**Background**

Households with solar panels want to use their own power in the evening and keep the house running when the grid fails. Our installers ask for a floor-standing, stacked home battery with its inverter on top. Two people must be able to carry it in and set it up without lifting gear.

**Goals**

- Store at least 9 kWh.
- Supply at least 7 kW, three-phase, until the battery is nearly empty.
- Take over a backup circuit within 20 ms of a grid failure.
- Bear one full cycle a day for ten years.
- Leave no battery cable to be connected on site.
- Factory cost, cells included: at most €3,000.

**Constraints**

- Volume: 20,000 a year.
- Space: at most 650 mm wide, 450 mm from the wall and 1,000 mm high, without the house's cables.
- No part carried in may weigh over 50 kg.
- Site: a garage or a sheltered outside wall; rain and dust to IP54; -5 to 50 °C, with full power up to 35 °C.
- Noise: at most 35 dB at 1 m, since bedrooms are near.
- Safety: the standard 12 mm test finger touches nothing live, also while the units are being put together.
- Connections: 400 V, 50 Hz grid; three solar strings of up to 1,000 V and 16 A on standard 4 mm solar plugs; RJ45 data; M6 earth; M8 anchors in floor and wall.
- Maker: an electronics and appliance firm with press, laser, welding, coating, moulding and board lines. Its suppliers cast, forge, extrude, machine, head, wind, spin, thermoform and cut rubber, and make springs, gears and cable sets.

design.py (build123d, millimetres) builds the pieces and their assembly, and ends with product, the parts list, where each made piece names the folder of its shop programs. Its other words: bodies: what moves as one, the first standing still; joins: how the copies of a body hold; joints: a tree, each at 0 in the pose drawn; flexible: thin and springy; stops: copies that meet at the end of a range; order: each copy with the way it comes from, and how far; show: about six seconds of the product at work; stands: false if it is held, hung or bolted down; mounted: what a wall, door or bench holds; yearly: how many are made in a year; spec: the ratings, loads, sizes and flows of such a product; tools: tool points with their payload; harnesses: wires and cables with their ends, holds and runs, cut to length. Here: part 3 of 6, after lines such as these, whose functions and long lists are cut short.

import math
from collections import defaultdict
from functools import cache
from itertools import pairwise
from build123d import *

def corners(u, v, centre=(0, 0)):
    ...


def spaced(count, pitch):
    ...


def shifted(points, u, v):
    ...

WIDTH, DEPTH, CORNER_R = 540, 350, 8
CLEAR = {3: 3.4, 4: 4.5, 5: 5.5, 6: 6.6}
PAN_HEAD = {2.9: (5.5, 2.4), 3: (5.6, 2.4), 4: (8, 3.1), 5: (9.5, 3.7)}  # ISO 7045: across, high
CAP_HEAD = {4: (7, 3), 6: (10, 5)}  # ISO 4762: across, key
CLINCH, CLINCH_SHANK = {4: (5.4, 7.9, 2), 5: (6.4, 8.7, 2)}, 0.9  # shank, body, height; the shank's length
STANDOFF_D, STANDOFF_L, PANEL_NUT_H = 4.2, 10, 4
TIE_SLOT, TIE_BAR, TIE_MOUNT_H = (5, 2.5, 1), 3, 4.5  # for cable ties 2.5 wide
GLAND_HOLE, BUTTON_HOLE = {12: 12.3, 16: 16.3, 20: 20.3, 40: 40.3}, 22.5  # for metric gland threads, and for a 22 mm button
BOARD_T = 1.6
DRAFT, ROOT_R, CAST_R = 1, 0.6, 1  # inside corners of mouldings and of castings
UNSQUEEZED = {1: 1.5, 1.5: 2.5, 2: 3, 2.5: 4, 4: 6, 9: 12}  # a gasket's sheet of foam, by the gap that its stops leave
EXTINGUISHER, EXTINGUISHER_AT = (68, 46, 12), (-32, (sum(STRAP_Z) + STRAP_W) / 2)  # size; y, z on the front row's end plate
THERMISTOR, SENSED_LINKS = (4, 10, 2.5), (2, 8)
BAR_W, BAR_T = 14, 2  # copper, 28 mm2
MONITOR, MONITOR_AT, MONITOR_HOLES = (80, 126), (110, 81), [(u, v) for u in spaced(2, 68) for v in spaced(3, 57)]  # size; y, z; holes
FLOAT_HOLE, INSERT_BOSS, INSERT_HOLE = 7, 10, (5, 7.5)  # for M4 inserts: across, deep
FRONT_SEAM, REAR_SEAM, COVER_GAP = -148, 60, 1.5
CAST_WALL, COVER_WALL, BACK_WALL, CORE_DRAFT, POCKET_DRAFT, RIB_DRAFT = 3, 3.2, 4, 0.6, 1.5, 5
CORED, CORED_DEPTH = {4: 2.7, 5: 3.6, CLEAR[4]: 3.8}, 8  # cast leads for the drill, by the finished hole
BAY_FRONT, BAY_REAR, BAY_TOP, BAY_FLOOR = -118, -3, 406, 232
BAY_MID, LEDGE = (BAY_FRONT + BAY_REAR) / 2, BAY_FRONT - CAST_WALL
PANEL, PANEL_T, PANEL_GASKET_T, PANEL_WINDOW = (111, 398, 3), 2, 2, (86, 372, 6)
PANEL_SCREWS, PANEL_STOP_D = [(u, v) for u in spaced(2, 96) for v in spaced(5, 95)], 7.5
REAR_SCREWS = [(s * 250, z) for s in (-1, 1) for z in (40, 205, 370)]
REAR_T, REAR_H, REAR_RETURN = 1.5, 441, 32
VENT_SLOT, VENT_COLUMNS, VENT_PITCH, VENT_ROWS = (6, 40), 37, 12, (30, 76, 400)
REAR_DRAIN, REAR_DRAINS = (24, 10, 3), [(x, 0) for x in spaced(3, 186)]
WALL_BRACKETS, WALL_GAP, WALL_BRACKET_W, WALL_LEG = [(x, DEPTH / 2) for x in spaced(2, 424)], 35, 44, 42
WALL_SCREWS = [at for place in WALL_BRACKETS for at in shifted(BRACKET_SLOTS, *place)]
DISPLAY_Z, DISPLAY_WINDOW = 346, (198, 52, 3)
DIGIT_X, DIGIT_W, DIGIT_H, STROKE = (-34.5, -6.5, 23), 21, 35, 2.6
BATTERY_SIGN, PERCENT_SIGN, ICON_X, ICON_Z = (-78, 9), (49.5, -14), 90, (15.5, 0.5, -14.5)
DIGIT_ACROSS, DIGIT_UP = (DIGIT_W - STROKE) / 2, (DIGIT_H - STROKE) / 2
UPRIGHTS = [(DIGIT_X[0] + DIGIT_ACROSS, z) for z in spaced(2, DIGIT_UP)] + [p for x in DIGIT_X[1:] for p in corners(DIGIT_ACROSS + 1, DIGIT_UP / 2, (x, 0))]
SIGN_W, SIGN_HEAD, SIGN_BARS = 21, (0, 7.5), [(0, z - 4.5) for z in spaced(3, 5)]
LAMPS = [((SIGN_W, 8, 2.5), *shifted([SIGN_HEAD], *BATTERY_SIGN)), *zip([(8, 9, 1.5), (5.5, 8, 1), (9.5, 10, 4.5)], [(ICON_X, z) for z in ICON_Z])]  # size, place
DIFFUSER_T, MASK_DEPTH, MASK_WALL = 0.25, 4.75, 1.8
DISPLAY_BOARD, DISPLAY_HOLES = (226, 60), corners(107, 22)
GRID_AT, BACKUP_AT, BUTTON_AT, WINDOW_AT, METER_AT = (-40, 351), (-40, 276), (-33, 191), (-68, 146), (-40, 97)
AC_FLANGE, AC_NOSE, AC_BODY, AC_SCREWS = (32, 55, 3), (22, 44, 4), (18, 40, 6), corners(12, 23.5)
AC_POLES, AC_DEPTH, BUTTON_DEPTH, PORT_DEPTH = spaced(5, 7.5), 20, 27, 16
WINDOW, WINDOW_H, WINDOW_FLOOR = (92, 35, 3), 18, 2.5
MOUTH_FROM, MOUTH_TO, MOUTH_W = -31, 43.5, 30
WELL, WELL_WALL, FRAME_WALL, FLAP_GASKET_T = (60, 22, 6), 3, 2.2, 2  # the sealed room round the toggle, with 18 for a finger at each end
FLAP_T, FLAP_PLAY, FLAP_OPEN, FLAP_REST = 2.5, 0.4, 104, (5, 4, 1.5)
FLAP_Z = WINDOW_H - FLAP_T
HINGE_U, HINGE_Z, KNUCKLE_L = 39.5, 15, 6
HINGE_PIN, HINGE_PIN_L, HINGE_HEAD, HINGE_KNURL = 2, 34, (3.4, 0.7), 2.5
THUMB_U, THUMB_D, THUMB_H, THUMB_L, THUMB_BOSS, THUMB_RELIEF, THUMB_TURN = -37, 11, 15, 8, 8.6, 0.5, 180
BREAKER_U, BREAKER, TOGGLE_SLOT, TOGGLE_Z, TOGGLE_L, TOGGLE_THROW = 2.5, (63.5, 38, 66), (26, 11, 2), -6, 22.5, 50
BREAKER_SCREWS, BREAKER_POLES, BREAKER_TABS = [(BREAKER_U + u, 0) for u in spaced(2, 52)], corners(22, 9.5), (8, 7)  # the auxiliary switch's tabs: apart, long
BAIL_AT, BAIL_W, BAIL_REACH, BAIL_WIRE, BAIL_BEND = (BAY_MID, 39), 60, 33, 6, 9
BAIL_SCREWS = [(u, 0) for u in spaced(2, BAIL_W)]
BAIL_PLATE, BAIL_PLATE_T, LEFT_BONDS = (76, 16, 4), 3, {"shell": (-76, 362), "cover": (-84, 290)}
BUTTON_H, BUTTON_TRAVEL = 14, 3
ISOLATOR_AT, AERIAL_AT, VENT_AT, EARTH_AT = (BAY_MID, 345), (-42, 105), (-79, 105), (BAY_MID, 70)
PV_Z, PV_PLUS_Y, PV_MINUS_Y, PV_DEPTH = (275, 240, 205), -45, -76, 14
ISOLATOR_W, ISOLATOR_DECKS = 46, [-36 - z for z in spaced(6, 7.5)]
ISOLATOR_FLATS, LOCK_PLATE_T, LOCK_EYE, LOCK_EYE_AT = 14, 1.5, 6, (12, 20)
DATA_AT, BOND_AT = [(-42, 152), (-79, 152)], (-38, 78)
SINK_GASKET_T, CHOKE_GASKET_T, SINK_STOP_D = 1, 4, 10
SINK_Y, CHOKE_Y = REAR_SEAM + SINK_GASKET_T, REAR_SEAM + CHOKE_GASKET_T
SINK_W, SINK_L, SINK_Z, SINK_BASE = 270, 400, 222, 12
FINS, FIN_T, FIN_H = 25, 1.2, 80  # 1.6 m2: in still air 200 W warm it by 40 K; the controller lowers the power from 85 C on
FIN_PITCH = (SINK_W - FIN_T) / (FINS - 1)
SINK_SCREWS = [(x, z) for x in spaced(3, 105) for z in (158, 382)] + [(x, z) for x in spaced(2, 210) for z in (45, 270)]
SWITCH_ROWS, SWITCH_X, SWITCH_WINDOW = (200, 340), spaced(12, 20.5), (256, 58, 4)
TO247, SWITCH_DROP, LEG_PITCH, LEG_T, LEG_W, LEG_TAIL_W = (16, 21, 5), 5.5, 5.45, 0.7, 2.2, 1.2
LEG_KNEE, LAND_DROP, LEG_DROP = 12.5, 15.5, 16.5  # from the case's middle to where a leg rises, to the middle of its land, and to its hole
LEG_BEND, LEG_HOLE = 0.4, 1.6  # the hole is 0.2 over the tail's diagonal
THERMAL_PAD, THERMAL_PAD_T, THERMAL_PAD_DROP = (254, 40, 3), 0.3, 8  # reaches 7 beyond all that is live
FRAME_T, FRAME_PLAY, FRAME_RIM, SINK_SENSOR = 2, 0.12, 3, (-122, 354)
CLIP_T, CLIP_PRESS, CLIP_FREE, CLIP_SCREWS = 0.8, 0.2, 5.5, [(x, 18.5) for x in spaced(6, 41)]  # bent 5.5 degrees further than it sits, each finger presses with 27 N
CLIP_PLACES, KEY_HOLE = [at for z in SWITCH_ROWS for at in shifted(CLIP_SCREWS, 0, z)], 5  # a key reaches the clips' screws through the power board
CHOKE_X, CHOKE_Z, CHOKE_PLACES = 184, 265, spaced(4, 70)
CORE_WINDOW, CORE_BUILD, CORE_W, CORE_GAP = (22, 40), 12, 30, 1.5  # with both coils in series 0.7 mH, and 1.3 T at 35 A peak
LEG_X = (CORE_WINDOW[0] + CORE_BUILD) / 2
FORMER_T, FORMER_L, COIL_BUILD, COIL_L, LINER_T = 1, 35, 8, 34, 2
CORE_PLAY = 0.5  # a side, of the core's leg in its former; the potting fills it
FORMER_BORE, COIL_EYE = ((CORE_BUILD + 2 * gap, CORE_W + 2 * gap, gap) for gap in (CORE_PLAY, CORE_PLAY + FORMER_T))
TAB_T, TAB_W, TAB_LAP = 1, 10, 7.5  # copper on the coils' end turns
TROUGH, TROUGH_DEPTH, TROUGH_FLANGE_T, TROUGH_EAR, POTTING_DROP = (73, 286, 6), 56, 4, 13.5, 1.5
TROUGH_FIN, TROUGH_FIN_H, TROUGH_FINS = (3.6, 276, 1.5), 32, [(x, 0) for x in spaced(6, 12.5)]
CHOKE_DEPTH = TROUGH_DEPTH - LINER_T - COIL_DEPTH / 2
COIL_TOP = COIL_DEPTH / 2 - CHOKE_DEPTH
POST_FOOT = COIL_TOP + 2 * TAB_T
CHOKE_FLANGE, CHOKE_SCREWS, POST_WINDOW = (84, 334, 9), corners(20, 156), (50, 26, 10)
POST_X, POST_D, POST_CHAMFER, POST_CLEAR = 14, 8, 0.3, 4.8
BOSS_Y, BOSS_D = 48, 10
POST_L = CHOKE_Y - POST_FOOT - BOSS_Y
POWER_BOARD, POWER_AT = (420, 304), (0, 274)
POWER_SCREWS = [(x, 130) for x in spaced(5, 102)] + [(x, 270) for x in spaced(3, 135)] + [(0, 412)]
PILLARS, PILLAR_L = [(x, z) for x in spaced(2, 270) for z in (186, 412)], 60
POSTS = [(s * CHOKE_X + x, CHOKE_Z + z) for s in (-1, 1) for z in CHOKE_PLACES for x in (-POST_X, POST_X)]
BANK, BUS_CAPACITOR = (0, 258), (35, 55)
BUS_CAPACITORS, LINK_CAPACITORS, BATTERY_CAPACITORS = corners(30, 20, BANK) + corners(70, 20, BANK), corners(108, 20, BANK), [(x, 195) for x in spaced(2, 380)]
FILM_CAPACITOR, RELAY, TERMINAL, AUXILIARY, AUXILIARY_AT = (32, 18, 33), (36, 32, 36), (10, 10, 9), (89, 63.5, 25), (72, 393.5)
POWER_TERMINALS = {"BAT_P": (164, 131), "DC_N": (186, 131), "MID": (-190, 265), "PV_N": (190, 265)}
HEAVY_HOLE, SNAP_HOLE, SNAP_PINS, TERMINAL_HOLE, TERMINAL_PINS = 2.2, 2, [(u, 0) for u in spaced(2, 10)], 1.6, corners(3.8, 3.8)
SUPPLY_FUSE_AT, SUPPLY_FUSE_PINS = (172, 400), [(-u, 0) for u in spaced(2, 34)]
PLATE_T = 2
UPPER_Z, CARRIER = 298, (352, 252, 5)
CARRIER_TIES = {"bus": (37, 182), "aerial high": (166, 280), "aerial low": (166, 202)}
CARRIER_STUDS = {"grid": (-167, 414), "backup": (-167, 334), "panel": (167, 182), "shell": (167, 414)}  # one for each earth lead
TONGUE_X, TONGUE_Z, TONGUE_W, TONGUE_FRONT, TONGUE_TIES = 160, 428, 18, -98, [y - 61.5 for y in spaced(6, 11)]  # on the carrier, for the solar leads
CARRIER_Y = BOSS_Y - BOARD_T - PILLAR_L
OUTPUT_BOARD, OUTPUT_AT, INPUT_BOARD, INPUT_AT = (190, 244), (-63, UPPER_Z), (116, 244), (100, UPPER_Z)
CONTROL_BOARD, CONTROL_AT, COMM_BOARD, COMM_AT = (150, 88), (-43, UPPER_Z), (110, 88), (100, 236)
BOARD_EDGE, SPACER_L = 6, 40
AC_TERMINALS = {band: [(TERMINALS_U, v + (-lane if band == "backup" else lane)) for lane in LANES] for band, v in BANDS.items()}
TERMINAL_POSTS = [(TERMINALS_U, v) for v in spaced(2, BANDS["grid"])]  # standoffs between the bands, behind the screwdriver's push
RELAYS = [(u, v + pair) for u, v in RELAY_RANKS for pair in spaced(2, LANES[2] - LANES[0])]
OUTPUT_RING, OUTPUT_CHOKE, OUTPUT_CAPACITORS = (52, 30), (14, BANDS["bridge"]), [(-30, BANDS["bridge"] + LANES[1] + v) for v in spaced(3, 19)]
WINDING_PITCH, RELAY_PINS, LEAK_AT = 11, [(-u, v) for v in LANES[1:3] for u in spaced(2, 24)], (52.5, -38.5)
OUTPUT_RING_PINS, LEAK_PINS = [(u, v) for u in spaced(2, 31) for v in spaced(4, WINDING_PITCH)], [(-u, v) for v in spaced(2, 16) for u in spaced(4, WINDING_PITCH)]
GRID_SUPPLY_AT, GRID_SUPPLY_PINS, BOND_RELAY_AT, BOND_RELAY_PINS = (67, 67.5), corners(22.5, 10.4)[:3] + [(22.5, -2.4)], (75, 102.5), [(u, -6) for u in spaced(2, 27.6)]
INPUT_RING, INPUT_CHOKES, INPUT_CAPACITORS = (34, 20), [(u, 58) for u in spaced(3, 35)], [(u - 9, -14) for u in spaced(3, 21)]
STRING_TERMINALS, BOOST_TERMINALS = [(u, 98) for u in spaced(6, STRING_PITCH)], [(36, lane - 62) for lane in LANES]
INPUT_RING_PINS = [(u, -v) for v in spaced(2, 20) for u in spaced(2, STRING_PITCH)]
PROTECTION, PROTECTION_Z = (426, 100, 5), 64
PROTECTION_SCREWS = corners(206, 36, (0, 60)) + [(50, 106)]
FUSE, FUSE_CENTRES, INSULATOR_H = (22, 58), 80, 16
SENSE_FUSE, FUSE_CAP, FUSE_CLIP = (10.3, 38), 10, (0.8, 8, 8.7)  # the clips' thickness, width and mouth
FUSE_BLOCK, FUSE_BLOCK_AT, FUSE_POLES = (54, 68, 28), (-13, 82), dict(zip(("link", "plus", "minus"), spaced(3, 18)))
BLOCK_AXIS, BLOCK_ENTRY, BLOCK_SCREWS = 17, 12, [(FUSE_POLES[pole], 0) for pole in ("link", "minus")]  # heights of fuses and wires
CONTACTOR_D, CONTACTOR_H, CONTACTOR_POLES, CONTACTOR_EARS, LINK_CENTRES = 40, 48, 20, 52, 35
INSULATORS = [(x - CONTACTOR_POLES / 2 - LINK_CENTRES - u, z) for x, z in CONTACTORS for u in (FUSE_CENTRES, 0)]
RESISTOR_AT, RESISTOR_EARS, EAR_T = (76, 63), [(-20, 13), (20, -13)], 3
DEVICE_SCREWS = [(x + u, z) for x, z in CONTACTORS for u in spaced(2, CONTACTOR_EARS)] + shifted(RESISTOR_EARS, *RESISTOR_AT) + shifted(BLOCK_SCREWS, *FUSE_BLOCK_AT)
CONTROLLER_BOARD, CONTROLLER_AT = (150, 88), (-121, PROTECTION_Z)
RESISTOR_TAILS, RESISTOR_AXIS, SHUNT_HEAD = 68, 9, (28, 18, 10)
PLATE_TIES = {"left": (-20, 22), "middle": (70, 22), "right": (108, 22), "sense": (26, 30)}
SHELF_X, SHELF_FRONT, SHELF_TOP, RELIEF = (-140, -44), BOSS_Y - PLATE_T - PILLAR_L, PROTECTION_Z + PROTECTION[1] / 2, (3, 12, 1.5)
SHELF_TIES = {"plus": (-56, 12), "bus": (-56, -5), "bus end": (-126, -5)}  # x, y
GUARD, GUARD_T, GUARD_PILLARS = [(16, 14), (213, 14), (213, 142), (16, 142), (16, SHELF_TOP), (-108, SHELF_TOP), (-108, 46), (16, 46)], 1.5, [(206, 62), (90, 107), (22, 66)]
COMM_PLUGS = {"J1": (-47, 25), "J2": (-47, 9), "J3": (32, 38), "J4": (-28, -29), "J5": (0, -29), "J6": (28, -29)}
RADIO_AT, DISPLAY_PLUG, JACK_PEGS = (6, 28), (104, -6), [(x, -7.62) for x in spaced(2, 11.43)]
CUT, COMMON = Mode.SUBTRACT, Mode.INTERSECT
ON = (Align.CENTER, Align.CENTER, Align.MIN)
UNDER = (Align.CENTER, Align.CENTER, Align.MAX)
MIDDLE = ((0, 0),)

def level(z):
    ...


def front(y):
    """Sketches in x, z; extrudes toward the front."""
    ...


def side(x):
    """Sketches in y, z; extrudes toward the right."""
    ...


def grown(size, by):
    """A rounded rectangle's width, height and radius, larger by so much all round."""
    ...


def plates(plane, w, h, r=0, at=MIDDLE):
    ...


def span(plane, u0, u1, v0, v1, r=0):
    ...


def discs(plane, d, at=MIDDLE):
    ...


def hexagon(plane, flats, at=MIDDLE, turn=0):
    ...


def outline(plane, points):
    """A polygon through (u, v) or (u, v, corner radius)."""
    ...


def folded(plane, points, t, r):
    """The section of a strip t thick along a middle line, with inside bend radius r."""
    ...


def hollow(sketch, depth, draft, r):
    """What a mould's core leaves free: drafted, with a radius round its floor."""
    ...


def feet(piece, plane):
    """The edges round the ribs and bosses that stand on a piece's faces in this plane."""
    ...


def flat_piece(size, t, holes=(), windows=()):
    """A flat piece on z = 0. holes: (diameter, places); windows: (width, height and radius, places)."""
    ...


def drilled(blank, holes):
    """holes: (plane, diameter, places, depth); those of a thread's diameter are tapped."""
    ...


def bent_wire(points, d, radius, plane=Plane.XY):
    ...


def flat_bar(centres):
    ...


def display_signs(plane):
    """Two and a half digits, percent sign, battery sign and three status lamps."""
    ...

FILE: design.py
def make_light_mask():
    """Its face is z = 0. Each stroke has a cell of its own, walled in from the display board to the diffuser."""
    digit, eye = (DIGIT_W + 2, DIGIT_H, 1), (DIGIT_W - 2 * STROKE - 2 * MASK_WALL + 2, DIGIT_UP - STROKE - 2 * MASK_WALL, 1.5)
    low, high = SIGN_BARS[0][1] - STROKE / 2, SIGN_HEAD[1] + LAMPS[0][0][1] / 2
    blocks = [((STROKE, DIGIT_H - 2 * STROKE, 1), (UPRIGHTS[0][0], 0)), *[(digit, (x, 0)) for x in DIGIT_X[1:]], ((11.5, 10.5, 1), PERCENT_SIGN),
              ((SIGN_W, high - low, 1.5), (BATTERY_SIGN[0], BATTERY_SIGN[1] + (high + low) / 2)), *LAMPS[1:]]
    with BuildPart() as mask:
        extrude(plates(level(0), *grown(DISPLAY_WINDOW, -0.5)), -MASK_WALL, taper=DRAFT)
        for size, at in blocks:
            extrude(plates(level(-MASK_WALL), *grown(size, MASK_WALL), [at]), MASK_WALL - MASK_DEPTH, taper=DRAFT)
        fillet(feet(mask, level(-MASK_WALL)), ROOT_R)
        add(hollow(plates(level(-MASK_DEPTH), *eye, [(x, z) for x in DIGIT_X[1:] for z in spaced(2, DIGIT_UP)]), MASK_DEPTH - MASK_WALL, DRAFT, ROOT_R), mode=CUT)
        extrude(display_signs(level(-MASK_DEPTH)), MASK_DEPTH, taper=-DRAFT, mode=CUT)
    return mask.part


def make_rear_cover():
    """Guards the fins: air enters low in the back, and leaves high in the back and through the top; rain runs out at its foot."""
    x, near, far, top = (WIDTH - REAR_T) / 2, REAR_SEAM + REAR_T / 2, (DEPTH - REAR_T) / 2, REAR_H - REAR_T / 2
    middle, columns, flat = (near + far) / 2, spaced(VENT_COLUMNS, VENT_PITCH), WIDTH / 2 - REAR_RETURN
    clear = WALL_BRACKETS[1][0] - WALL_BRACKET_W / 2
    with BuildPart() as cover:
        extrude(folded(level(0), [(-x, middle), (-x, far), (x, far), (x, middle)], REAR_T, CORNER_R - REAR_T), REAR_H)
        for s in (-1, 1):
            extrude(folded(level(0), [(s * x, middle), (s * x, near), (s * flat, near)], REAR_T, REAR_T), REAR_H)
        extrude(span(front(DEPTH / 2), -flat, flat, REAR_H - 6, REAR_H), REAR_T, mode=CUT)  # bend reliefs
        extrude(folded(side(0), [(far, REAR_H - 6), (far, top), (middle, top)], REAR_T, REAR_T), flat - 2, both=True)
        extrude(span(level(REAR_H), REAR_T - x, x - REAR_T, REAR_SEAM + REAR_T + 0.5, DEPTH / 2 - CORNER_R + 2, 2), -REAR_T)
        extrude(plates(level(REAR_H), *VENT_SLOT, 3, [(u, middle + v) for u in columns for v in spaced(2, VENT_SLOT[1] + 6) if v < 0 or abs(u) < clear]), -REAR_T, mode=CUT)
        extrude(plates(front(DEPTH / 2), *VENT_SLOT, 3, [(u, z) for u in columns for z in VENT_ROWS]), REAR_T, mode=CUT)
        extrude(plates(front(DEPTH / 2), *REAR_DRAIN, REAR_DRAINS), REAR_T, mode=CUT)
        extrude(discs(front(DEPTH / 2), 11, REAR_SCREWS), REAR_T, mode=CUT)  # for the driver
        extrude(discs(level(REAR_H), CLINCH[5][0], WALL_SCREWS), -REAR_T, mode=CUT)
        extrude(discs(front(REAR_SEAM), CLEAR[5], REAR_SCREWS), -REAR_T, mode=CUT)
    return cover.part


# ---------------------------------------------------------------- Port panels
def on_panel(s, at, offsets=MIDDLE):
    """Places in a bay (y, height), as seen from outside on the panel of side s."""
    return shifted(offsets, s * (at[0] - BAY_MID), at[1] - BAY_TOP / 2)


def make_left_panel():
    screws = on_panel(-1, GRID_AT, AC_SCREWS) + on_panel(-1, BACKUP_AT, AC_SCREWS) + on_panel(-1, WINDOW_AT, BREAKER_SCREWS) + on_panel(-1, BAIL_AT, BAIL_SCREWS)
    studs = [on_panel(-1, at)[0] for at in LEFT_BONDS.values()]
    # 22 mm hole for the button, gland hole M20 for the data port
    holes = [(CLEAR[4], PANEL_SCREWS), (CLEAR[3], screws), (6, studs), (BUTTON_HOLE, on_panel(-1, BUTTON_AT)), (GLAND_HOLE[20], on_panel(-1, METER_AT))]
    windows = [(grown(AC_BODY, 0.3), on_panel(-1, GRID_AT) + on_panel(-1, BACKUP_AT)), (TOGGLE_SLOT, on_panel(-1, WINDOW_AT, [(BREAKER_U, 0)]))]
    return flat_piece(PANEL, PANEL_T, holes, windows)


def isolator_hole():
    """Gland hole M16 with two flats, which take the switching torque."""
    with BuildSketch() as hole:
        Circle(GLAND_HOLE[16] / 2)
        Rectangle(ISOLATOR_FLATS + 0.2, ISOLATOR_W, mode=COMMON)
    return hole.sketch


def make_right_panel():
    # Gland holes M12 for solar sockets, vent and aerial, M20 for the data ports
    small = [(y, z) for y in (PV_PLUS_Y, PV_MINUS_Y) for z in PV_Z] + [VENT_AT, AERIAL_AT]
    holes = [(d, [on_panel(1, at)[0] for at in places]) for d, places in ((GLAND_HOLE[12], small), (GLAND_HOLE[20], DATA_AT), (6, [EARTH_AT, BOND_AT]))]
    with BuildPart() as panel:
        add(flat_piece(PANEL, PANEL_T, holes + [(CLEAR[4], PANEL_SCREWS), (CLEAR[3], on_panel(1, BAIL_AT, BAIL_SCREWS))]))
        extrude(Pos(*on_panel(1, ISOLATOR_AT)[0]) * isolator_hole(), PANEL_T, mode=CUT)
    return panel.part


def make_panel_gasket():
    """Runs outside the panel's screws, which seal under their heads."""
    d = PANEL_STOP_D + 2 * ROOT_R
    notches = (2 * d, d, d / 2), [(u - math.copysign(d / 2, u), v) for u, v in PANEL_SCREWS if abs(v) < PANEL_WINDOW[1] / 2]
    return flat_piece(PANEL, UNSQUEEZED[PANEL_GASKET_T], [(d, PANEL_SCREWS)], [(PANEL_WINDOW, MIDDLE), notches])


def make_bail_plate():
    """Backs the panel where a pull on the bail would bend it."""
    return flat_piece(BAIL_PLATE, BAIL_PLATE_T, [(CLEAR[3], BAIL_SCREWS)])


BAIL_HOLES = [(level(0), 3, BAIL_SCREWS, 8)]


def make_cable_bail():
    """The cables of a bay are led down through it; both ends are tapped M3."""
    return drilled(bent_wire([(-BAIL_W / 2, 0), (-BAIL_W / 2, BAIL_REACH), (BAIL_W / 2, BAIL_REACH), (BAIL_W / 2, 0)], BAIL_WIRE, BAIL_BEND, Plane.XZ), BAIL_HOLES)


def make_breaker_frame():
    """The flap's gasket lies on the rim of the toggle's well; the hinge lies in a pocket beside it, and the breaker's screws seal under their heads."""
    half, free, thumb, well, rim = MOUTH_W / 2, THUMB_D / 2 + 0.5, [(THUMB_U, 0)], [(BREAKER_U, 0)], FLAP_Z - FLAP_GASKET_T
    (length, width, _), pocket = grown(WINDOW, -FRAME_WALL), BREAKER_U + WELL[0] / 2 + WELL_WALL
    with BuildSketch(level(0)) as coring:  # round the thumb screw's boss
        add(span(Plane.XY, -length / 2, MOUTH_FROM - FRAME_WALL, -width / 2, width / 2))
        add(span(Plane.XY, THUMB_U - THUMB_BOSS / 2, 0, -THUMB_BOSS / 2, THUMB_BOSS / 2, THUMB_BOSS / 2), mode=CUT)
        fillet(coring.vertices().group_by(Axis.X)[0] + coring.vertices().group_by(Axis.X)[-1], 1.5)
    with BuildPart() as moat:  # cored on both sides of the well
        add(hollow(span(level(0), THUMB_U + 1, pocket - FRAME_WALL, -width / 2, width / 2, 1.5), rim - FRAME_WALL, DRAFT, ROOT_R))
        for wall in (discs(level(0), THUMB_BOSS, thumb), span(level(0), THUMB_U, 0, -FRAME_WALL / 2, FRAME_WALL / 2), plates(level(0), *grown(WELL, FRAME_WALL), at=well)):
            extrude(wall, rim, taper=-DRAFT, mode=CUT)
    with BuildPart() as frame:
        extrude(plates(level(0), *WINDOW), WINDOW_H, taper=DRAFT)
        for u, floor in ((MOUTH_FROM, rim), (pocket, WINDOW_FLOOR)):
            add(hollow(span(level(WINDOW_H), u, MOUTH_TO, -half, half, 0.8), floor - WINDOW_H, DRAFT / 2, ROOT_R), mode=CUT)
        extrude(plates(level(rim), *FLAP_REST, [(MOUTH_FROM, v) for v in spaced(2, MOUTH_W - 1)]), FLAP_GASKET_T, taper=DRAFT)
        add(hollow(plates(level(rim), *WELL, at=well), WINDOW_FLOOR - rim, DRAFT, ROOT_R), mode=CUT)
        add(moat.part, mode=CUT)
        add(hollow(coring.sketch, FLAP_Z, DRAFT, ROOT_R), mode=CUT)
        add(hollow(discs(level(0), INSERT_HOLE[0], thumb), FLAP_Z - THUMB_L - 0.5, DRAFT, ROOT_R), mode=CUT)
        add(hollow(span(level(WINDOW_H), THUMB_U - free, 0, -free, free, free), -THUMB_RELIEF, 0, THUMB_RELIEF - 0.1), mode=CUT)  # so that the screw bears on the flap
        add(hollow(discs(level(WINDOW_H), INSERT_HOLE[0], thumb), -THUMB_L - 1, 0, ROOT_R), mode=CUT)
        extrude(plates(level(0), *TOGGLE_SLOT, at=well), WINDOW_FLOOR, mode=CUT)
        extrude(discs(level(0), CLEAR[3], BREAKER_SCREWS), WINDOW_FLOOR, mode=CUT)
        extrude(discs(front(0), HINGE_PIN - 0.02, [(HINGE_U, HINGE_Z)]), WINDOW[1], both=True, mode=CUT)
    return frame.part


def make_flap_gasket():
    return flat_piece(grown(WELL, WELL_WALL), UNSQUEEZED[FLAP_GASKET_T], windows=[(WELL, MIDDLE)])


def make_breaker_flap():
    tip, half = MOUTH_FROM + FLAP_PLAY, MOUTH_W / 2 - FLAP_PLAY
    with BuildPart() as flap:
        extrude(outline(level(FLAP_Z), [(tip, -half, 1), (HINGE_U, -half), (HINGE_U, half), (tip, half, 1)]), FLAP_T)
        for s in (-1, 1):
            extrude(discs(front(s * half), 2 * (WINDOW_H - HINGE_Z), [(HINGE_U, HINGE_Z)]), s * KNUCKLE_L)
        extrude(discs(front(0), HINGE_PIN + 0.2, [(HINGE_U, HINGE_Z)]), half, both=True, mode=CUT)
    return flap.part


def hinge_pin_profile():
    r, head, high = HINGE_PIN / 2, HINGE_HEAD[0] / 2, HINGE_HEAD[1]
    return [(0, -HINGE_PIN_L), (r - 0.2, -HINGE_PIN_L), (r, 0.5 - HINGE_PIN_L), (r, 0), (head, 0), (head, high - 0.2), (head - 0.2, high), (0, high)]


def make_hinge_pin():
    """Hangs by its head on top of the frame; a knurl under the head bites into the frame."""
    with BuildPart() as pin:
        revolve(outline(Plane.XZ, hinge_pin_profile()), Axis.Z)
    return pin.part


# ---------------------------------------------------------------- Heat sink and chokes
def finned_block():
    """Its face, milled flat, is y = 0, and its skived fins stand upright."""
    with BuildPart() as sink:
        extrude(plates(front(0), SINK_W, SINK_L), -SINK_BASE)
        extrude(plates(front(SINK_BASE), FIN_T, SINK_L, at=[(x, 0) for x in spaced(FINS, FIN_PITCH)]), -FIN_H)
    return sink.part


SINK_HOLES = [(front(0), 5, shifted(SINK_SCREWS, 0, -SINK_Z), -9.5), (front(0), 4, shifted(CLIP_PLACES, 0, -SINK_Z), -9.5)]


def make_heat_sink():
    return drilled(finned_block(), SINK_HOLES)


def make_sink_gasket():
    holes = [(SINK_STOP_D + 2 * ROOT_R, shifted(SINK_SCREWS, 0, -SINK_Z))]
    return flat_piece((SINK_W, SINK_L, 3), UNSQUEEZED[SINK_GASKET_T], holes, [(SWITCH_WINDOW, [(0, z - SINK_Z) for z in SWITCH_ROWS])])


def make_transistor_clip():
    """A comb on the sink at z = 0, with a finger for each transistor."""
    foot, tip = CLIP_T / 2, THERMAL_PAD_T + TO247[2] - CLIP_PRESS + CLIP_T / 2
    heel, root, crest, rise = 24, 12.5, 5, 9
    with BuildPart() as clip:
        extrude(folded(side(0), [(heel, foot), (root, foot), (crest, foot + rise), (-SWITCH_DROP, tip)], CLIP_T, 4 * CLIP_T), SWITCH_X[-1] + 6, both=True)
        slope = Plane((0, root, foot), x_dir=(1, 0, 0), z_dir=(0, rise, root - crest))
        extrude(plates(slope, 9, 40, 4.5, [((a + b) / 2, -24) for a, b in pairwise(SWITCH_X)]), 20, both=True, mode=CUT)
        extrude(discs(level(0), CLEAR[4], CLIP_SCREWS), CLIP_T, mode=CUT)
    return clip.part


def make_transistor():
    """TO-247 on its back, with formed legs: each rises to a foot that lies flat on its land under the power board, and ends in a tinned tail through it."""
    reach = SINK_Y - THERMAL_PAD_T - BOSS_Y
    root, foot, neck = TO247[2] / 2, reach - LEG_T / 2, LEG_HOLE / 2 - LEG_DROP
    with BuildPart() as transistor:
        Box(*TO247, align=ON)
        for x in spaced(3, LEG_PITCH):
            extrude(folded(side(x), [(0, root), (-LEG_KNEE, root), (-LEG_KNEE, foot), (neck, foot)], LEG_T, LEG_BEND), LEG_W / 2, both=True)
            extrude(folded(side(x), [(neck, foot), (-LEG_DROP, foot), (-LEG_DROP, reach + BOARD_T + 1.5)], LEG_T, LEG_BEND), LEG_TAIL_W / 2, both=True)
    return transistor.part


def make_thermal_pad():
    """One unbroken sheet under a row of transistors and their legs."""
    return flat_piece(THERMAL_PAD, THERMAL_PAD_T)


def make_transistor_frame():
    """Fits a window of the shell, and holds each transistor where the power board's holes meet its legs.
    The long opening is for the clip; above it, a foot stands on the sink beside the pad."""
    size, (w, h, _) = grown(SWITCH_WINDOW, -0.4), TO247
    low, high, end = h / 2 - SWITCH_DROP + FRAME_RIM, size[1] / 2 - FRAME_RIM, size[0] / 2 - FRAME_RIM
    with BuildPart() as frame:
        extrude(plates(level(0), *size), FRAME_T, taper=DRAFT)
        extrude(span(level(0), 1 - end, end - 1, high + 0.2, size[1] / 2 - 0.2, 1), -THERMAL_PAD_T, taper=RIB_DRAFT)
        extrude(plates(level(0), w + 2 * FRAME_PLAY, h + 2 * FRAME_PLAY, 0.4, [(x, -SWITCH_DROP) for x in SWITCH_X]), FRAME_T, taper=DRAFT, mode=CUT)
        extrude(span(level(0), -end, end, low, high, 1), FRAME_T, taper=DRAFT, mode=CUT)
    return frame.part


def trough_room():
    return hollow(plates(level(0), *TROUGH), -TROUGH_DEPTH, POCKET_DRAFT, 1)


def trough_casting():
    """A finned trough; its mouth, milled flat, is z = 0 and lies on the shell's back."""
    outside = grown(TROUGH, CAST_WALL + 0.3)
    with BuildPart() as housing:
        extrude(plates(level(0), *outside), -TROUGH_DEPTH - CAST_WALL, taper=POCKET_DRAFT)
        fillet(housing.edges().group_by(Axis.Z)[0], 3)
        extrude(plates(level(0), *CHOKE_FLANGE), -TROUGH_FLANGE_T, taper=3)
        extrude(discs(level(-TROUGH_EAR), BOSS_D, CHOKE_SCREWS), TROUGH_EAR, taper=-3)
        extrude(plates(level(-TROUGH_DEPTH - CAST_WALL), *TROUGH_FIN, TROUGH_FINS), -TROUGH_FIN_H, taper=POCKET_DRAFT)
        fillet(feet(housing, level(-TROUGH_DEPTH - CAST_WALL)) + feet(housing, level(-TROUGH_FLANGE_T)), CAST_R)
        add(trough_room(), mode=CUT)
        extrude(discs(level(0), CORED[5], CHOKE_SCREWS), -CORED_DEPTH, taper=2, mode=CUT)
    return housing.part


TROUGH_HOLES = [(level(0), 5, CHOKE_SCREWS, -10.5)]


def make_choke_housing():
    return drilled(trough_casting(), TROUGH_HOLES)


def make_choke_gasket():
    """Squeezed by 2 under the housing's milled flange: twice what the shell's cast back can be out of flat."""
    return flat_piece(CHOKE_FLANGE, UNSQUEEZED[CHOKE_GASKET_T], [(SINK_STOP_D + 2 * ROOT_R, CHOKE_SCREWS)], [(POST_WINDOW, [(0, z) for z in CHOKE_PLACES])])

@cache
def make_choke_liner():
    return flat_piece(grown(TROUGH, -2.5), LINER_T)


@cache
def make_core_half():
    """One half of a cut core of amorphous ribbon; its ground faces are y = 0."""
    window = (*CORE_WINDOW, 2)
    with BuildPart() as core:
        with BuildSketch():
            RectangleRounded(*grown(window, CORE_BUILD))
            RectangleRounded(*window, mode=CUT)
            Rectangle(100, 100, align=(Align.CENTER, Align.MIN), mode=COMMON)
        extrude(amount=CORE_W / 2, both=True)
    return core.part


@cache
def make_gap_spacer():
    """Sets the gap in each leg of the core, which keeps it from saturating."""
    return flat_piece((CORE_BUILD, CORE_W), CORE_GAP)


@cache
def make_coil_former():
    return flat_piece(COIL_EYE, FORMER_L, windows=[(FORMER_BORE, MIDDLE)])


@cache
def make_choke_coil():
    """31 turns of flat wire 4.5 x 1.4, wound on the former in five layers."""
    return flat_piece(grown(COIL_EYE, COIL_BUILD), COIL_L, windows=[(COIL_EYE, MIDDLE)])


@cache
def make_coil_tab():
    """Soldered to a coil's first turn at y = 0; it reaches over the other turns, clear of them, and carries the post."""
    high = POST_FOOT - COIL_TOP - TAB_T / 2
    with BuildPart() as tab:
        extrude(folded(side(0), [(-TAB_T / 2, -TAB_LAP), (-TAB_T / 2, high), ((COIL_L + TAB_W) / 2, high)], TAB_T, TAB_T), TAB_W / 2, both=True)
        fillet(tab.edges().filter_by(Axis.Z).group_by(Axis.Y)[-1] + tab.edges().filter_by(Axis.Y).group_by(Axis.Z)[0], TAB_T)
    return tab.part


@cache
def make_coil_link():
    """Joins the last turns of a choke's two coils."""
    return flat_piece((2 * LEG_X + CORE_BUILD, TAB_LAP, TAB_T), TAB_T)


POST_HOLE = [(level(POST_L), 4, MIDDLE, -10.5)]


@cache
def make_choke_post():
    """From a coil's tab to the underside of the power board; tapped M4."""
    with BuildPart() as post:
        Cylinder(POST_D / 2, POST_L, align=ON)
        chamfer(post.edges().sort_by(Axis.Z)[-1], POST_CHAMFER)
    return drilled(post.part, POST_HOLE)


LEGS = [Pos(x, y, -CHOKE_DEPTH) * Rot(90, 0, 0) for y in CHOKE_PLACES for x in (-LEG_X, LEG_X)]
IN_TROUGH = {
    "Choke liner": [Pos(0, 0, -TROUGH_DEPTH)],
    "Core half": [Pos(0, y, -CHOKE_DEPTH - CORE_PLAY) * Rot(0, 0, turn) * Pos(0, CORE_GAP / 2) for y in CHOKE_PLACES for turn in (180, 0)],  # it lies on its formers' lower walls
    "Gap spacer": [leg * Pos(0, -CORE_PLAY, -CORE_GAP / 2) for leg in LEGS],
    "Coil former": [leg * Pos(0, 0, -FORMER_L / 2) for leg in LEGS],
    "Choke coil": [leg * Pos(0, 0, -COIL_L / 2) for leg in LEGS],
    "Coil tab": [Pos(x, y - COIL_L / 2, COIL_TOP) for y in CHOKE_PLACES for x in (-POST_X, POST_X)],
    "Coil link": [Pos(0, y + COIL_L / 2, COIL_TOP - TAB_LAP / 2) * Rot(-90, 0, 0) for y in CHOKE_PLACES],
    "Choke post": [Pos(x, y, POST_FOOT) for y in CHOKE_PLACES for x in (-POST_X, POST_X)],
}


def make_choke_potting():
    potted = (make_choke_liner(), make_core_half(), make_gap_spacer(), make_coil_former(), make_choke_coil(), make_coil_tab(), make_coil_link(), make_choke_post())
    with BuildPart() as potting:
        add(trough_room())
        split(bisect_by=level(-POTTING_DROP), keep=Keep.BOTTOM)
        for piece, places in zip(potted, IN_TROUGH.values()):
            with Locations(*places):
                add(piece, mode=CUT)
    return potting.part


# ---------------------------------------------------------------- Plates and boards
def board_holes(size, centre=(0, 0)):
    return corners(size[0] / 2 - BOARD_EDGE, size[1] / 2 - BOARD_EDGE, centre)


UPPER_SCREWS = board_holes(OUTPUT_BOARD, OUTPUT_AT) + shifted(TERMINAL_POSTS, *OUTPUT_AT) + board_holes(INPUT_BOARD, INPUT_AT)
SPACERS = board_holes(CONTROL_BOARD, CONTROL_AT) + board_holes(COMM_BOARD, COMM_AT)


def tie_slots(places, upright=False):
    """Two slots for each tie, with a bar between them."""
    (length, w, r), apart = TIE_SLOT, spaced(2, TIE_BAR + TIE_SLOT[1])
    if upright:
        return (w, length, r), [(x + u, z) for x, z in places for u in apart]
    return TIE_SLOT, [(x, z + v) for x, z in places for v in apart]


def make_board_carrier():
    """The six solar leads are tied under a tongue, bent forward from its upper edge."""
    holes = [(CLEAR[4], shifted(PILLARS, 0, -UPPER_Z)), (6, shifted(CARRIER_STUDS.values(), 0, -UPPER_Z)), (STANDOFF_D, shifted(UPPER_SCREWS + SPACERS, 0, -UPPER_Z))]
    edge, high, mid = CARRIER[1] / 2, TONGUE_Z + PLATE_T / 2 - UPPER_Z, PLATE_T / 2
    slot, slots = tie_slots([(TONGUE_X, CARRIER_Y - y) for y in TONGUE_TIES])
    with BuildPart() as carrier:
        add(flat_piece(CARRIER, PLATE_T, holes, [tie_slots(shifted(CARRIER_TIES.values(), 0, -UPPER_Z), upright=True)]))
        extrude(folded(side(TONGUE_X), [(edge, mid), (high, mid), (high, CARRIER_Y - TONGUE_FRONT)], PLATE_T, PLATE_T), TONGUE_W / 2, both=True)
        fillet(carrier.edges().filter_by(Axis.Z).sort_by_distance((TONGUE_X, edge, mid))[:2], mid)
        fillet(carrier.edges().filter_by(Axis.Y).group_by(Axis.Z)[-1], CARRIER[2])
        extrude(plates(front(high), *slot, at=slots), mid, both=True, mode=CUT)
    return carrier.part


def make_protection_plate():
    """A shelf, bent forward from its upper edge, carries the leads and backs the guard."""
    holes = ((CLEAR[4], PROTECTION_SCREWS), (CLINCH[4][0], DEVICE_SCREWS + GUARD_PILLARS), (CLINCH[5][0], INSULATORS), (STANDOFF_D, board_holes(CONTROLLER_BOARD, CONTROLLER_AT)))
    (left, right), edge, mid, reach = SHELF_X, PROTECTION[1] / 2, PLATE_T / 2, BOSS_Y - SHELF_FRONT
    slot, slots = tie_slots([(x, BOSS_Y - y) for x, y in SHELF_TIES.values()])
    with BuildPart() as plate:
        add(flat_piece(PROTECTION, PLATE_T, [(d, shifted(at, 0, -PROTECTION_Z)) for d, at in holes], [tie_slots(shifted(PLATE_TIES.values(), 0, -PROTECTION_Z))]))
        extrude(plates(level(0), *RELIEF, at=[(left - RELIEF[0] / 2, edge), (right + RELIEF[0] / 2, edge)]), PLATE_T, mode=CUT)
        extrude(span(level(0), left, right, edge - 2 * PLATE_T, edge), PLATE_T, mode=CUT)
        extrude(folded(side(left), [(edge - 3 * PLATE_T, mid), (edge - mid, mid), (edge - mid, reach)], PLATE_T, PLATE_T), right - left)
        fillet(plate.edges().filter_by(Axis.Y).group_by(Axis.Z)[-1], PROTECTION[2])
        extrude(plates(front(edge), *slot, at=slots), PLATE_T, mode=CUT)
    return plate.part


def make_bar_guard():
    """Keeps fingers and tools off fuses, shunt, contactors and the controller's live corner, should the breaker be closed with the cover off."""
    with BuildPart() as guard:
        extrude(outline(level(0), [(*corner, PROTECTION[2]) for corner in GUARD]), GUARD_T)
        extrude(discs(level(0), CLEAR[4], GUARD_PILLARS), GUARD_T, mode=CUT)
    return guard.part


def pin_holes(pins, *places):
    return [pin for at in places for pin in shifted(pins, *at)]


def make_power_board():
    legs = [(x + u, z - SWITCH_DROP - LEG_DROP) for z in SWITCH_ROWS for x in SWITCH_X for u in spaced(3, LEG_PITCH)]
    holes = [(4.3, POWER_SCREWS + PILLARS), (POST_CLEAR, POSTS), (LEG_HOLE, legs), (SNAP_HOLE, pin_holes(SNAP_PINS, *BUS_CAPACITORS)), (HEAVY_HOLE, pin_holes(SUPPLY_FUSE_PINS, SUPPLY_FUSE_AT)),
             (TERMINAL_HOLE, pin_holes(TERMINAL_PINS, *POWER_TERMINALS.values())), (KEY_HOLE, CLIP_PLACES)]
    return flat_piece((*POWER_BOARD, 3), BOARD_T, [(d, shifted(at, 0, -POWER_AT[1])) for d, at in holes])


def plain_board(size, more_holes=(), *pins):
    return flat_piece((*size, 2), BOARD_T, [(3.2, [*board_holes(size), *more_holes]), *pins])


def make_output_board():
    heavy = pin_holes(OUTPUT_RING_PINS, OUTPUT_CHOKE) + pin_holes(LEAK_PINS, LEAK_AT) + pin_holes(RELAY_PINS, *RELAYS)
    return plain_board(OUTPUT_BOARD, TERMINAL_POSTS + shifted(board_holes(CONTROL_BOARD, CONTROL_AT), -OUTPUT_AT[0], -OUTPUT_AT[1]),
                       (HEAVY_HOLE, heavy), (TERMINAL_HOLE, pin_holes(TERMINAL_PINS, *sum(AC_TERMINALS.values(), []))),
                       (1.5, pin_holes(GRID_SUPPLY_PINS, GRID_SUPPLY_AT)), (1.8, pin_holes(BOND_RELAY_PINS, BOND_RELAY_AT)))


def make_input_board():
    return plain_board(INPUT_BOARD, shifted(board_holes(COMM_BOARD, COMM_AT), -INPUT_AT[0], -INPUT_AT[1]),
                       (HEAVY_HOLE, pin_holes(INPUT_RING_PINS, *INPUT_CHOKES)), (TERMINAL_HOLE, pin_holes(TERMINAL_PINS, *STRING_TERMINALS, *BOOST_TERMINALS)))


def make_control_board():
    return plain_board(CONTROL_BOARD)


def make_communication_board():
    return plain_board(COMM_BOARD, [at for jack in ("J4", "J5", "J6") for at in shifted(JACK_PEGS, *COMM_PLUGS[jack])])


def make_battery_controller_board():
    return plain_board(CONTROLLER_BOARD)


def make_monitoring_board():
    return flat_piece((*MONITOR, 2), BOARD_T, [(3.2, MONITOR_HOLES)])


def make_display_board():
    return flat_piece((*DISPLAY_BOARD, 2), BOARD_T, [(3.2, DISPLAY_HOLES)])


# ---------------------------------------------------------------- Bought electrical parts
# A panel part's shoulder is z = 0, and includes the seal that it is sold with
def make_bus_capacitor():
    d, height = BUS_CAPACITOR
    with BuildPart() as can:
        revolve(outline(Plane.XZ, [(0, 0), (d / 2, 0), (d / 2, 3), (d / 2 - 1, 4.5), (d / 2, 6), (d / 2, height, 1.5), (0, height)]), Axis.Z)
        for w, h in ((0.6 * d, 0.8), (0.8, 0.6 * d)):  # scored vent
            extrude(plates(level(height), w, h), -0.4, mode=CUT)
    return can.part


def moulded_block(w, h, height):
    with BuildPart() as block:
        extrude(plates(level(0), w, h, 1.5), height)
    return block.part


def make_film_capacitor():
    return moulded_block(*FILM_CAPACITOR)


def make_relay():
    return moulded_block(*RELAY)


def make_auxiliary_supply():
    return moulded_block(*AUXILIARY)


def make_board_terminal():
    return drilled(moulded_block(*TERMINAL), [(level(0), 5, MIDDLE, TERMINAL[2])])


def make_thermistor():
    return moulded_block(*THERMISTOR)


def make_extinguisher():
    """Floods the module with aerosol when a cell vents hot."""
    w, h, t = EXTINGUISHER
    with BuildPart() as can:
        extrude(plates(level(0), w, h, 6), t)
        chamfer(can.edges().group_by(Axis.Z)[-1], 1)
        extrude(discs(side(w / 2), 3, [(y, t / 2) for y in spaced(5, 7)]), -4, mode=CUT)  # nozzles
    return can.part


def ring_choke(d, height, windings, turns, wire):
    """A cased ring core on a base; barriers part its windings."""
    base, eye, sector = 2, d / 6, 360 / windings
    step = math.degrees(1.05 * wire / eye)
    with BuildPart() as turn:
        extrude(span(Plane.XZ, eye, d / 2, base - 0.2, height, 2 * wire), wire / 2, both=True)
    with BuildPart() as choke:
        extrude(plates(level(0), 0.8 * d, 0.8 * d, 3), base)
        revolve(span(Plane.XZ, eye + wire, d / 2 - wire, base + wire, height - wire, wire), Axis.Z)
        with PolarLocations(0, windings // 2, angular_range=180):
            Box(0.75 * d, 1.5, height - wire / 2, align=ON)
        with Locations(*[Rot(0, 0, (k + 0.5) * sector + angle) for k in range(windings) for angle in spaced(turns, step)]):
            add(turn.part)
    return choke.part


def make_output_ring_choke():
    return ring_choke(*OUTPUT_RING, windings=4, turns=5, wire=2)


def make_input_ring_choke():
    return ring_choke(*INPUT_RING, windings=2, turns=7, wire=1.8)


def make_contactor():
    poles = [(x, 0) for x in spaced(2, CONTACTOR_POLES)]
    with BuildPart() as contactor:
        Cylinder(CONTACTOR_D / 2, CONTACTOR_H - 2, align=ON)
        fillet(contactor.edges().sort_by(Axis.Z)[-1], 2)
        extrude(plates(level(0), CONTACTOR_EARS + 12, 16, 6), EAR_T)
        extrude(plates(level(0), 2, 30), CONTACTOR_H + 8)  # barrier between the poles
        extrude(discs(level(0), 11, poles), CONTACTOR_H)
        extrude(discs(level(CONTACTOR_H), 5, poles), -10, mode=CUT)
        extrude(discs(level(0), CLEAR[4], [(x, 0) for x in spaced(2, CONTACTOR_EARS)]), EAR_T, mode=CUT)
    return contactor.part


def make_fuse(body, centres):
    with BuildPart() as fuse:
        add(flat_bar(centres))
        extrude(discs(side(0), body[0], [(0, BAR_T / 2)]), body[1] / 2, both=True)
    return fuse.part


def make_sense_fuse():
    """Fuse 10x38, along y."""
    d, length = SENSE_FUSE
    with BuildPart() as fuse:
        extrude(discs(front(0), d - 0.6), length / 2, both=True)
        for s in (-1, 1):
            extrude(discs(front(s * length / 2), d), s * FUSE_CAP)
    return fuse.part


def make_fuse_block():
    """Three holders 10x38 between barriers, with a shrouded cage clamp at each end."""
    (_, long, high), (d, length), (t, width, mouth) = FUSE_BLOCK, SENSE_FUSE, FUSE_CLIP
    poles = list(FUSE_POLES.values())
    with BuildSketch() as clip:
        Circle(d / 2 + t)
        add(span(Plane.XY, -2, 2, EAR_T - BLOCK_AXIS, 0))
        Circle(d / 2, mode=CUT)
        add(span(Plane.XY, -mouth / 2, mouth / 2, 0, d), mode=CUT)
    with BuildPart() as block:
        add(moulded_block(*FUSE_BLOCK))
        extrude(plates(level(high), 15, length + 2, 1, [(x, 0) for x in poles]), EAR_T - high, mode=CUT)
        for y in spaced(2, length - FUSE_CAP):
            for x in poles:
                extrude(front(y) * Pos(x, BLOCK_AXIS) * clip.sketch, width / 2, both=True)
        for y in spaced(2, long):
            extrude(plates(front(y), 7, 7, 1, [(x, BLOCK_ENTRY) for x in poles]), 1, both=True, mode=CUT)
        extrude(discs(level(high), 6, [(x, y) for x in poles for y in spaced(2, long - 14)]), -6, mode=CUT)  # wells of the clamps' screws
        extrude(discs(level(0), CLEAR[4], BLOCK_SCREWS), EAR_T, mode=CUT)
    return block.part


def make_shunt():
    """Its potted head holds an isolating amplifier, so that no thin wire is at the battery's potential."""
    with BuildPart() as shunt:
        add(flat_bar(FUSE_CENTRES))
        add(moulded_block(*SHUNT_HEAD))
    return shunt.part


def make_precharge_resistor():
    with BuildPart() as resistor:
        extrude(outline(side(0), [(-8, 0), (8, 0), (8, 16, 4), (-8, 16, 4)]), 25, both=True)
        extrude(plates(level(0), 10, 12, at=RESISTOR_EARS), EAR_T)
        extrude(discs(side(0), 2.5, [(0, RESISTOR_AXIS)]), RESISTOR_TAILS / 2, both=True)
        extrude(discs(level(0), CLEAR[4], RESISTOR_EARS), EAR_T, mode=CUT)
    return resistor.part


def make_insulator():
    with BuildPart() as insulator:
        extrude(hexagon(level(3), 18), INSULATOR_H - 6)
        Cylinder(7, INSULATOR_H, align=ON)
        Cylinder(2.5, 6, align=UNDER)
        extrude(discs(level(INSULATOR_H), 5), -6.5, mode=CUT)
    return insulator.part


def make_ac_socket():
    pins = [(0, v) for v in AC_POLES]
    with BuildPart() as socket:
        extrude(plates(level(0), *AC_FLANGE), 8)
        extrude(plates(level(0), *AC_NOSE), 19)
        extrude(plates(level(0), *AC_BODY), -AC_DEPTH)
        extrude(plates(level(19), *grown(AC_NOSE, -2)), -14, mode=CUT)
        extrude(discs(level(5), 6.4, pins), 12)
        extrude(discs(level(17), 3.6, pins), -12, mode=CUT)
        extrude(discs(level(0), 3, AC_SCREWS), 7, mode=CUT)
    return socket.part


def make_button_body():
    with BuildPart() as body:
        Cylinder(13, BUTTON_H, align=ON)
        chamfer(body.edges().sort_by(Axis.Z)[-1], 0.8)
        Cylinder(11, 10, align=UNDER)  # 22 mm device
        Cylinder(10, 20, align=UNDER)
        extrude(plates(level(-20), 0.5, 2.8, at=corners(4, 4)), 20 - BUTTON_DEPTH)
        extrude(discs(level(BUTTON_H), 19.2), -4 - BUTTON_TRAVEL, mode=CUT)
    return body.part


def make_button_cap():
    with BuildPart() as cap:
        extrude(discs(level(BUTTON_H - 4), 19), 4.3)
        fillet(cap.edges().sort_by(Axis.Z)[-1], 0.5)
    return cap.part


def make_breaker_case():
    """Its toggle swings between the two slanted ends of a well."""
    lean = math.radians(TOGGLE_THROW / 2)
    mouth = 2.5 / math.cos(lean) - TOGGLE_Z * math.tan(lean)
    with BuildPart() as case:
        Box(*BREAKER, align=UNDER)
        extrude(plates(level(-BREAKER[2]), 11, 11, 1, BREAKER_POLES), 1, mode=CUT)  # mouths of the cage clamps
        extrude(plates(level(-BREAKER[2]), 0.5, 2.8, at=[(u, 0) for u in spaced(2, BREAKER_TABS[0])]), -BREAKER_TABS[1])
        extrude(discs(level(0), 3, shifted(BREAKER_SCREWS, -BREAKER_U, 0)), -6, mode=CUT)
        extrude(outline(front(0), [(-mouth, 0), (0, TOGGLE_Z - 2.5 / math.sin(lean)), (mouth, 0)]), 4.6, both=True, mode=CUT)
        extrude(discs(front(0), 10.2, [(0, TOGGLE_Z)]), 6.1, both=True, mode=CUT)
    return case.part


def make_breaker_toggle():
    with BuildPart() as toggle:
        extrude(discs(front(0), 10), 6, both=True)
        extrude(span(front(0), -2.5, 2.5, 0, TOGGLE_L, 1.5), 4.5, both=True)
    return toggle.part


def fluted(plane, d, flutes):
    with BuildSketch(plane) as sketch:
        Circle(d / 2)
        with PolarLocations(d / 2 + d / 24, flutes):
            Circle(d / 12, mode=CUT)
    return sketch.sketch


def make_thumb_screw():
    """Its tongue clamps the flap; half a turn frees it."""
    with BuildPart() as screw:
        extrude(fluted(level(0), THUMB_D, 10), THUMB_H)
        extrude(span(level(0), 0, 11, -3.5, 3.5, 2), 2.5)
        Cylinder(2, THUMB_L, align=UNDER)
    return screw.part


def make_data_port():
    with BuildPart() as port:
        Cylinder(12.5, 8, align=ON)
        extrude(fluted(level(8), 23, 12), 13)  # screwed dust cap
        extrude(discs(level(21), 20), 3, taper=30)
        Cylinder(10, PORT_DEPTH, align=UNDER)
        extrude(span(level(-PORT_DEPTH), -5.95, 5.95, -2, 4.8), 13, mode=CUT)  # RJ45
        extrude(span(level(-PORT_DEPTH), -2.05, 2.05, -5, -2), 13, mode=CUT)  # for its latch
    return port.part


def make_isolator_body():
    with BuildPart() as body:
        extrude(discs(level(-PANEL_T), 16) & plates(level(-PANEL_T), ISOLATOR_FLATS, ISOLATOR_W), PANEL_T + 7)
        extrude(plates(level(-PANEL_T), ISOLATOR_W, ISOLATOR_W, 4), -58)
        extrude(discs(level(7), 8.1), -16, mode=CUT)
        for z in ISOLATOR_DECKS:  # one for each pole, with a cable entry above and below
            extrude(plates(level(z), 8, 8, at=[(0, v) for v in spaced(2, ISOLATOR_W)]), 3, both=True, mode=CUT)
    return body.part


def make_isolator_knob():
    with BuildPart() as knob:
        extrude(discs(level(7), 44), 5)
        extrude(plates(level(12), 12, 44, 5), 16, taper=4)
        extrude(discs(level(7), 8), -16)
        extrude(discs(side(0), LOCK_EYE, [LOCK_EYE_AT]), 8, both=True, mode=CUT)  # padlock eye
    return knob.part


def make_isolator_plate():
    """Keyed on the bush, under the nut. With the switch off, a padlock passes its eye and the knob's."""
    (y, z), half, mid = LOCK_EYE_AT, ISOLATOR_W / 2, LOCK_PLATE_T / 2
    with BuildPart() as plate:
        extrude(plates(level(0), ISOLATOR_W, ISOLATOR_W, 4), LOCK_PLATE_T)
        extrude(folded(front(y), [(half - 1, mid), (half + 3, mid), (half + 3, z + LOCK_EYE)], LOCK_PLATE_T, LOCK_PLATE_T), LOCK_EYE, both=True)
        extrude(discs(side(half), LOCK_EYE, [LOCK_EYE_AT]), LOCK_EYE, mode=CUT)
        extrude(isolator_hole(), LOCK_PLATE_T, mode=CUT)
    return plate.part


def make_solar_socket_plus():
    """PV male, panel kind M12."""
    with BuildPart() as socket:
        extrude(fluted(level(0), 18.8, 6), 8)
        Cylinder(6, 32, align=ON)
        Cylinder(6, PV_DEPTH, align=UNDER)
        with Locations((0, 0, 32)):
            CounterBoreHole(8.1 / 2, 9.7 / 2, 5, 23)
        Cylinder(2, 18, align=ON)
    return socket.part


def make_solar_socket_minus():
    """PV female, panel kind M12."""
    with BuildPart() as socket:
        Cylinder(18.8 / 2, 10, align=ON)
        extrude(discs(level(10), 9.2), 4.5)
        extrude(discs(level(10), 8), 22.5)
        extrude(plates(level(10), 3.5, 1.6, at=[(0, -8), (0, 8)]), 14)  # latch arms
        Cylinder(6, PV_DEPTH, align=UNDER)
        extrude(discs(level(32.5), 4.2), -18, mode=CUT)
    return socket.part


def make_membrane_vent():
    with BuildPart() as vent:
        extrude(hexagon(level(0), 17), 3)
        extrude(discs(level(3), 15), 4, taper=10)
        Cylinder(6, 10, align=UNDER)
        extrude(discs(level(-10), 7), 12, mode=CUT)
    return vent.part


def make_relief_valve():
    """Breathes through a membrane; at 5 kPa its cap lifts, and a cell's gas leaves by a bore of 32."""
    with BuildPart() as valve:
        extrude(hexagon(level(0), 46), 4)
        extrude(discs(level(4), 44), 8, taper=5)
        Cylinder(20, 10, align=UNDER)
        extrude(discs(level(-10), 32), 19, mode=CUT)
    return valve.part


def make_aerial():
    with BuildPart() as aerial:
        extrude(discs(level(0), 11), 35, taper=2)
        fillet(aerial.edges().sort_by(Axis.Z)[-1], 3)
        Cylinder(8.5, 5, align=ON)
        Cylinder(6, 10, align=UNDER)
    return aerial.part


# ---------------------------------------------------------------- Standard fastenings
def make_pan_screw(d, length):
    across, high = PAN_HEAD[d]
    with BuildPart() as screw:
        Cylinder(across / 2, high, align=ON)
        fillet(screw.edges().sort_by(Axis.Z)[-1], 0.55 * high)
        Cylinder(d / 2, length, align=UNDER)
        for w, h in ((d, d / 4), (d / 4, d)):
            extrude(plates(level(high), w, h), -0.6 * high, mode=CUT)
    return screw.part


def make_cap_screw(d, length):
    across, key = CAP_HEAD[d]
    with BuildPart() as screw:
        Cylinder(across / 2, d, align=ON)
        Cylinder(d / 2, length, align=UNDER)
        extrude(hexagon(level(d), key), -0.55 * d, mode=CUT)
    return screw.part
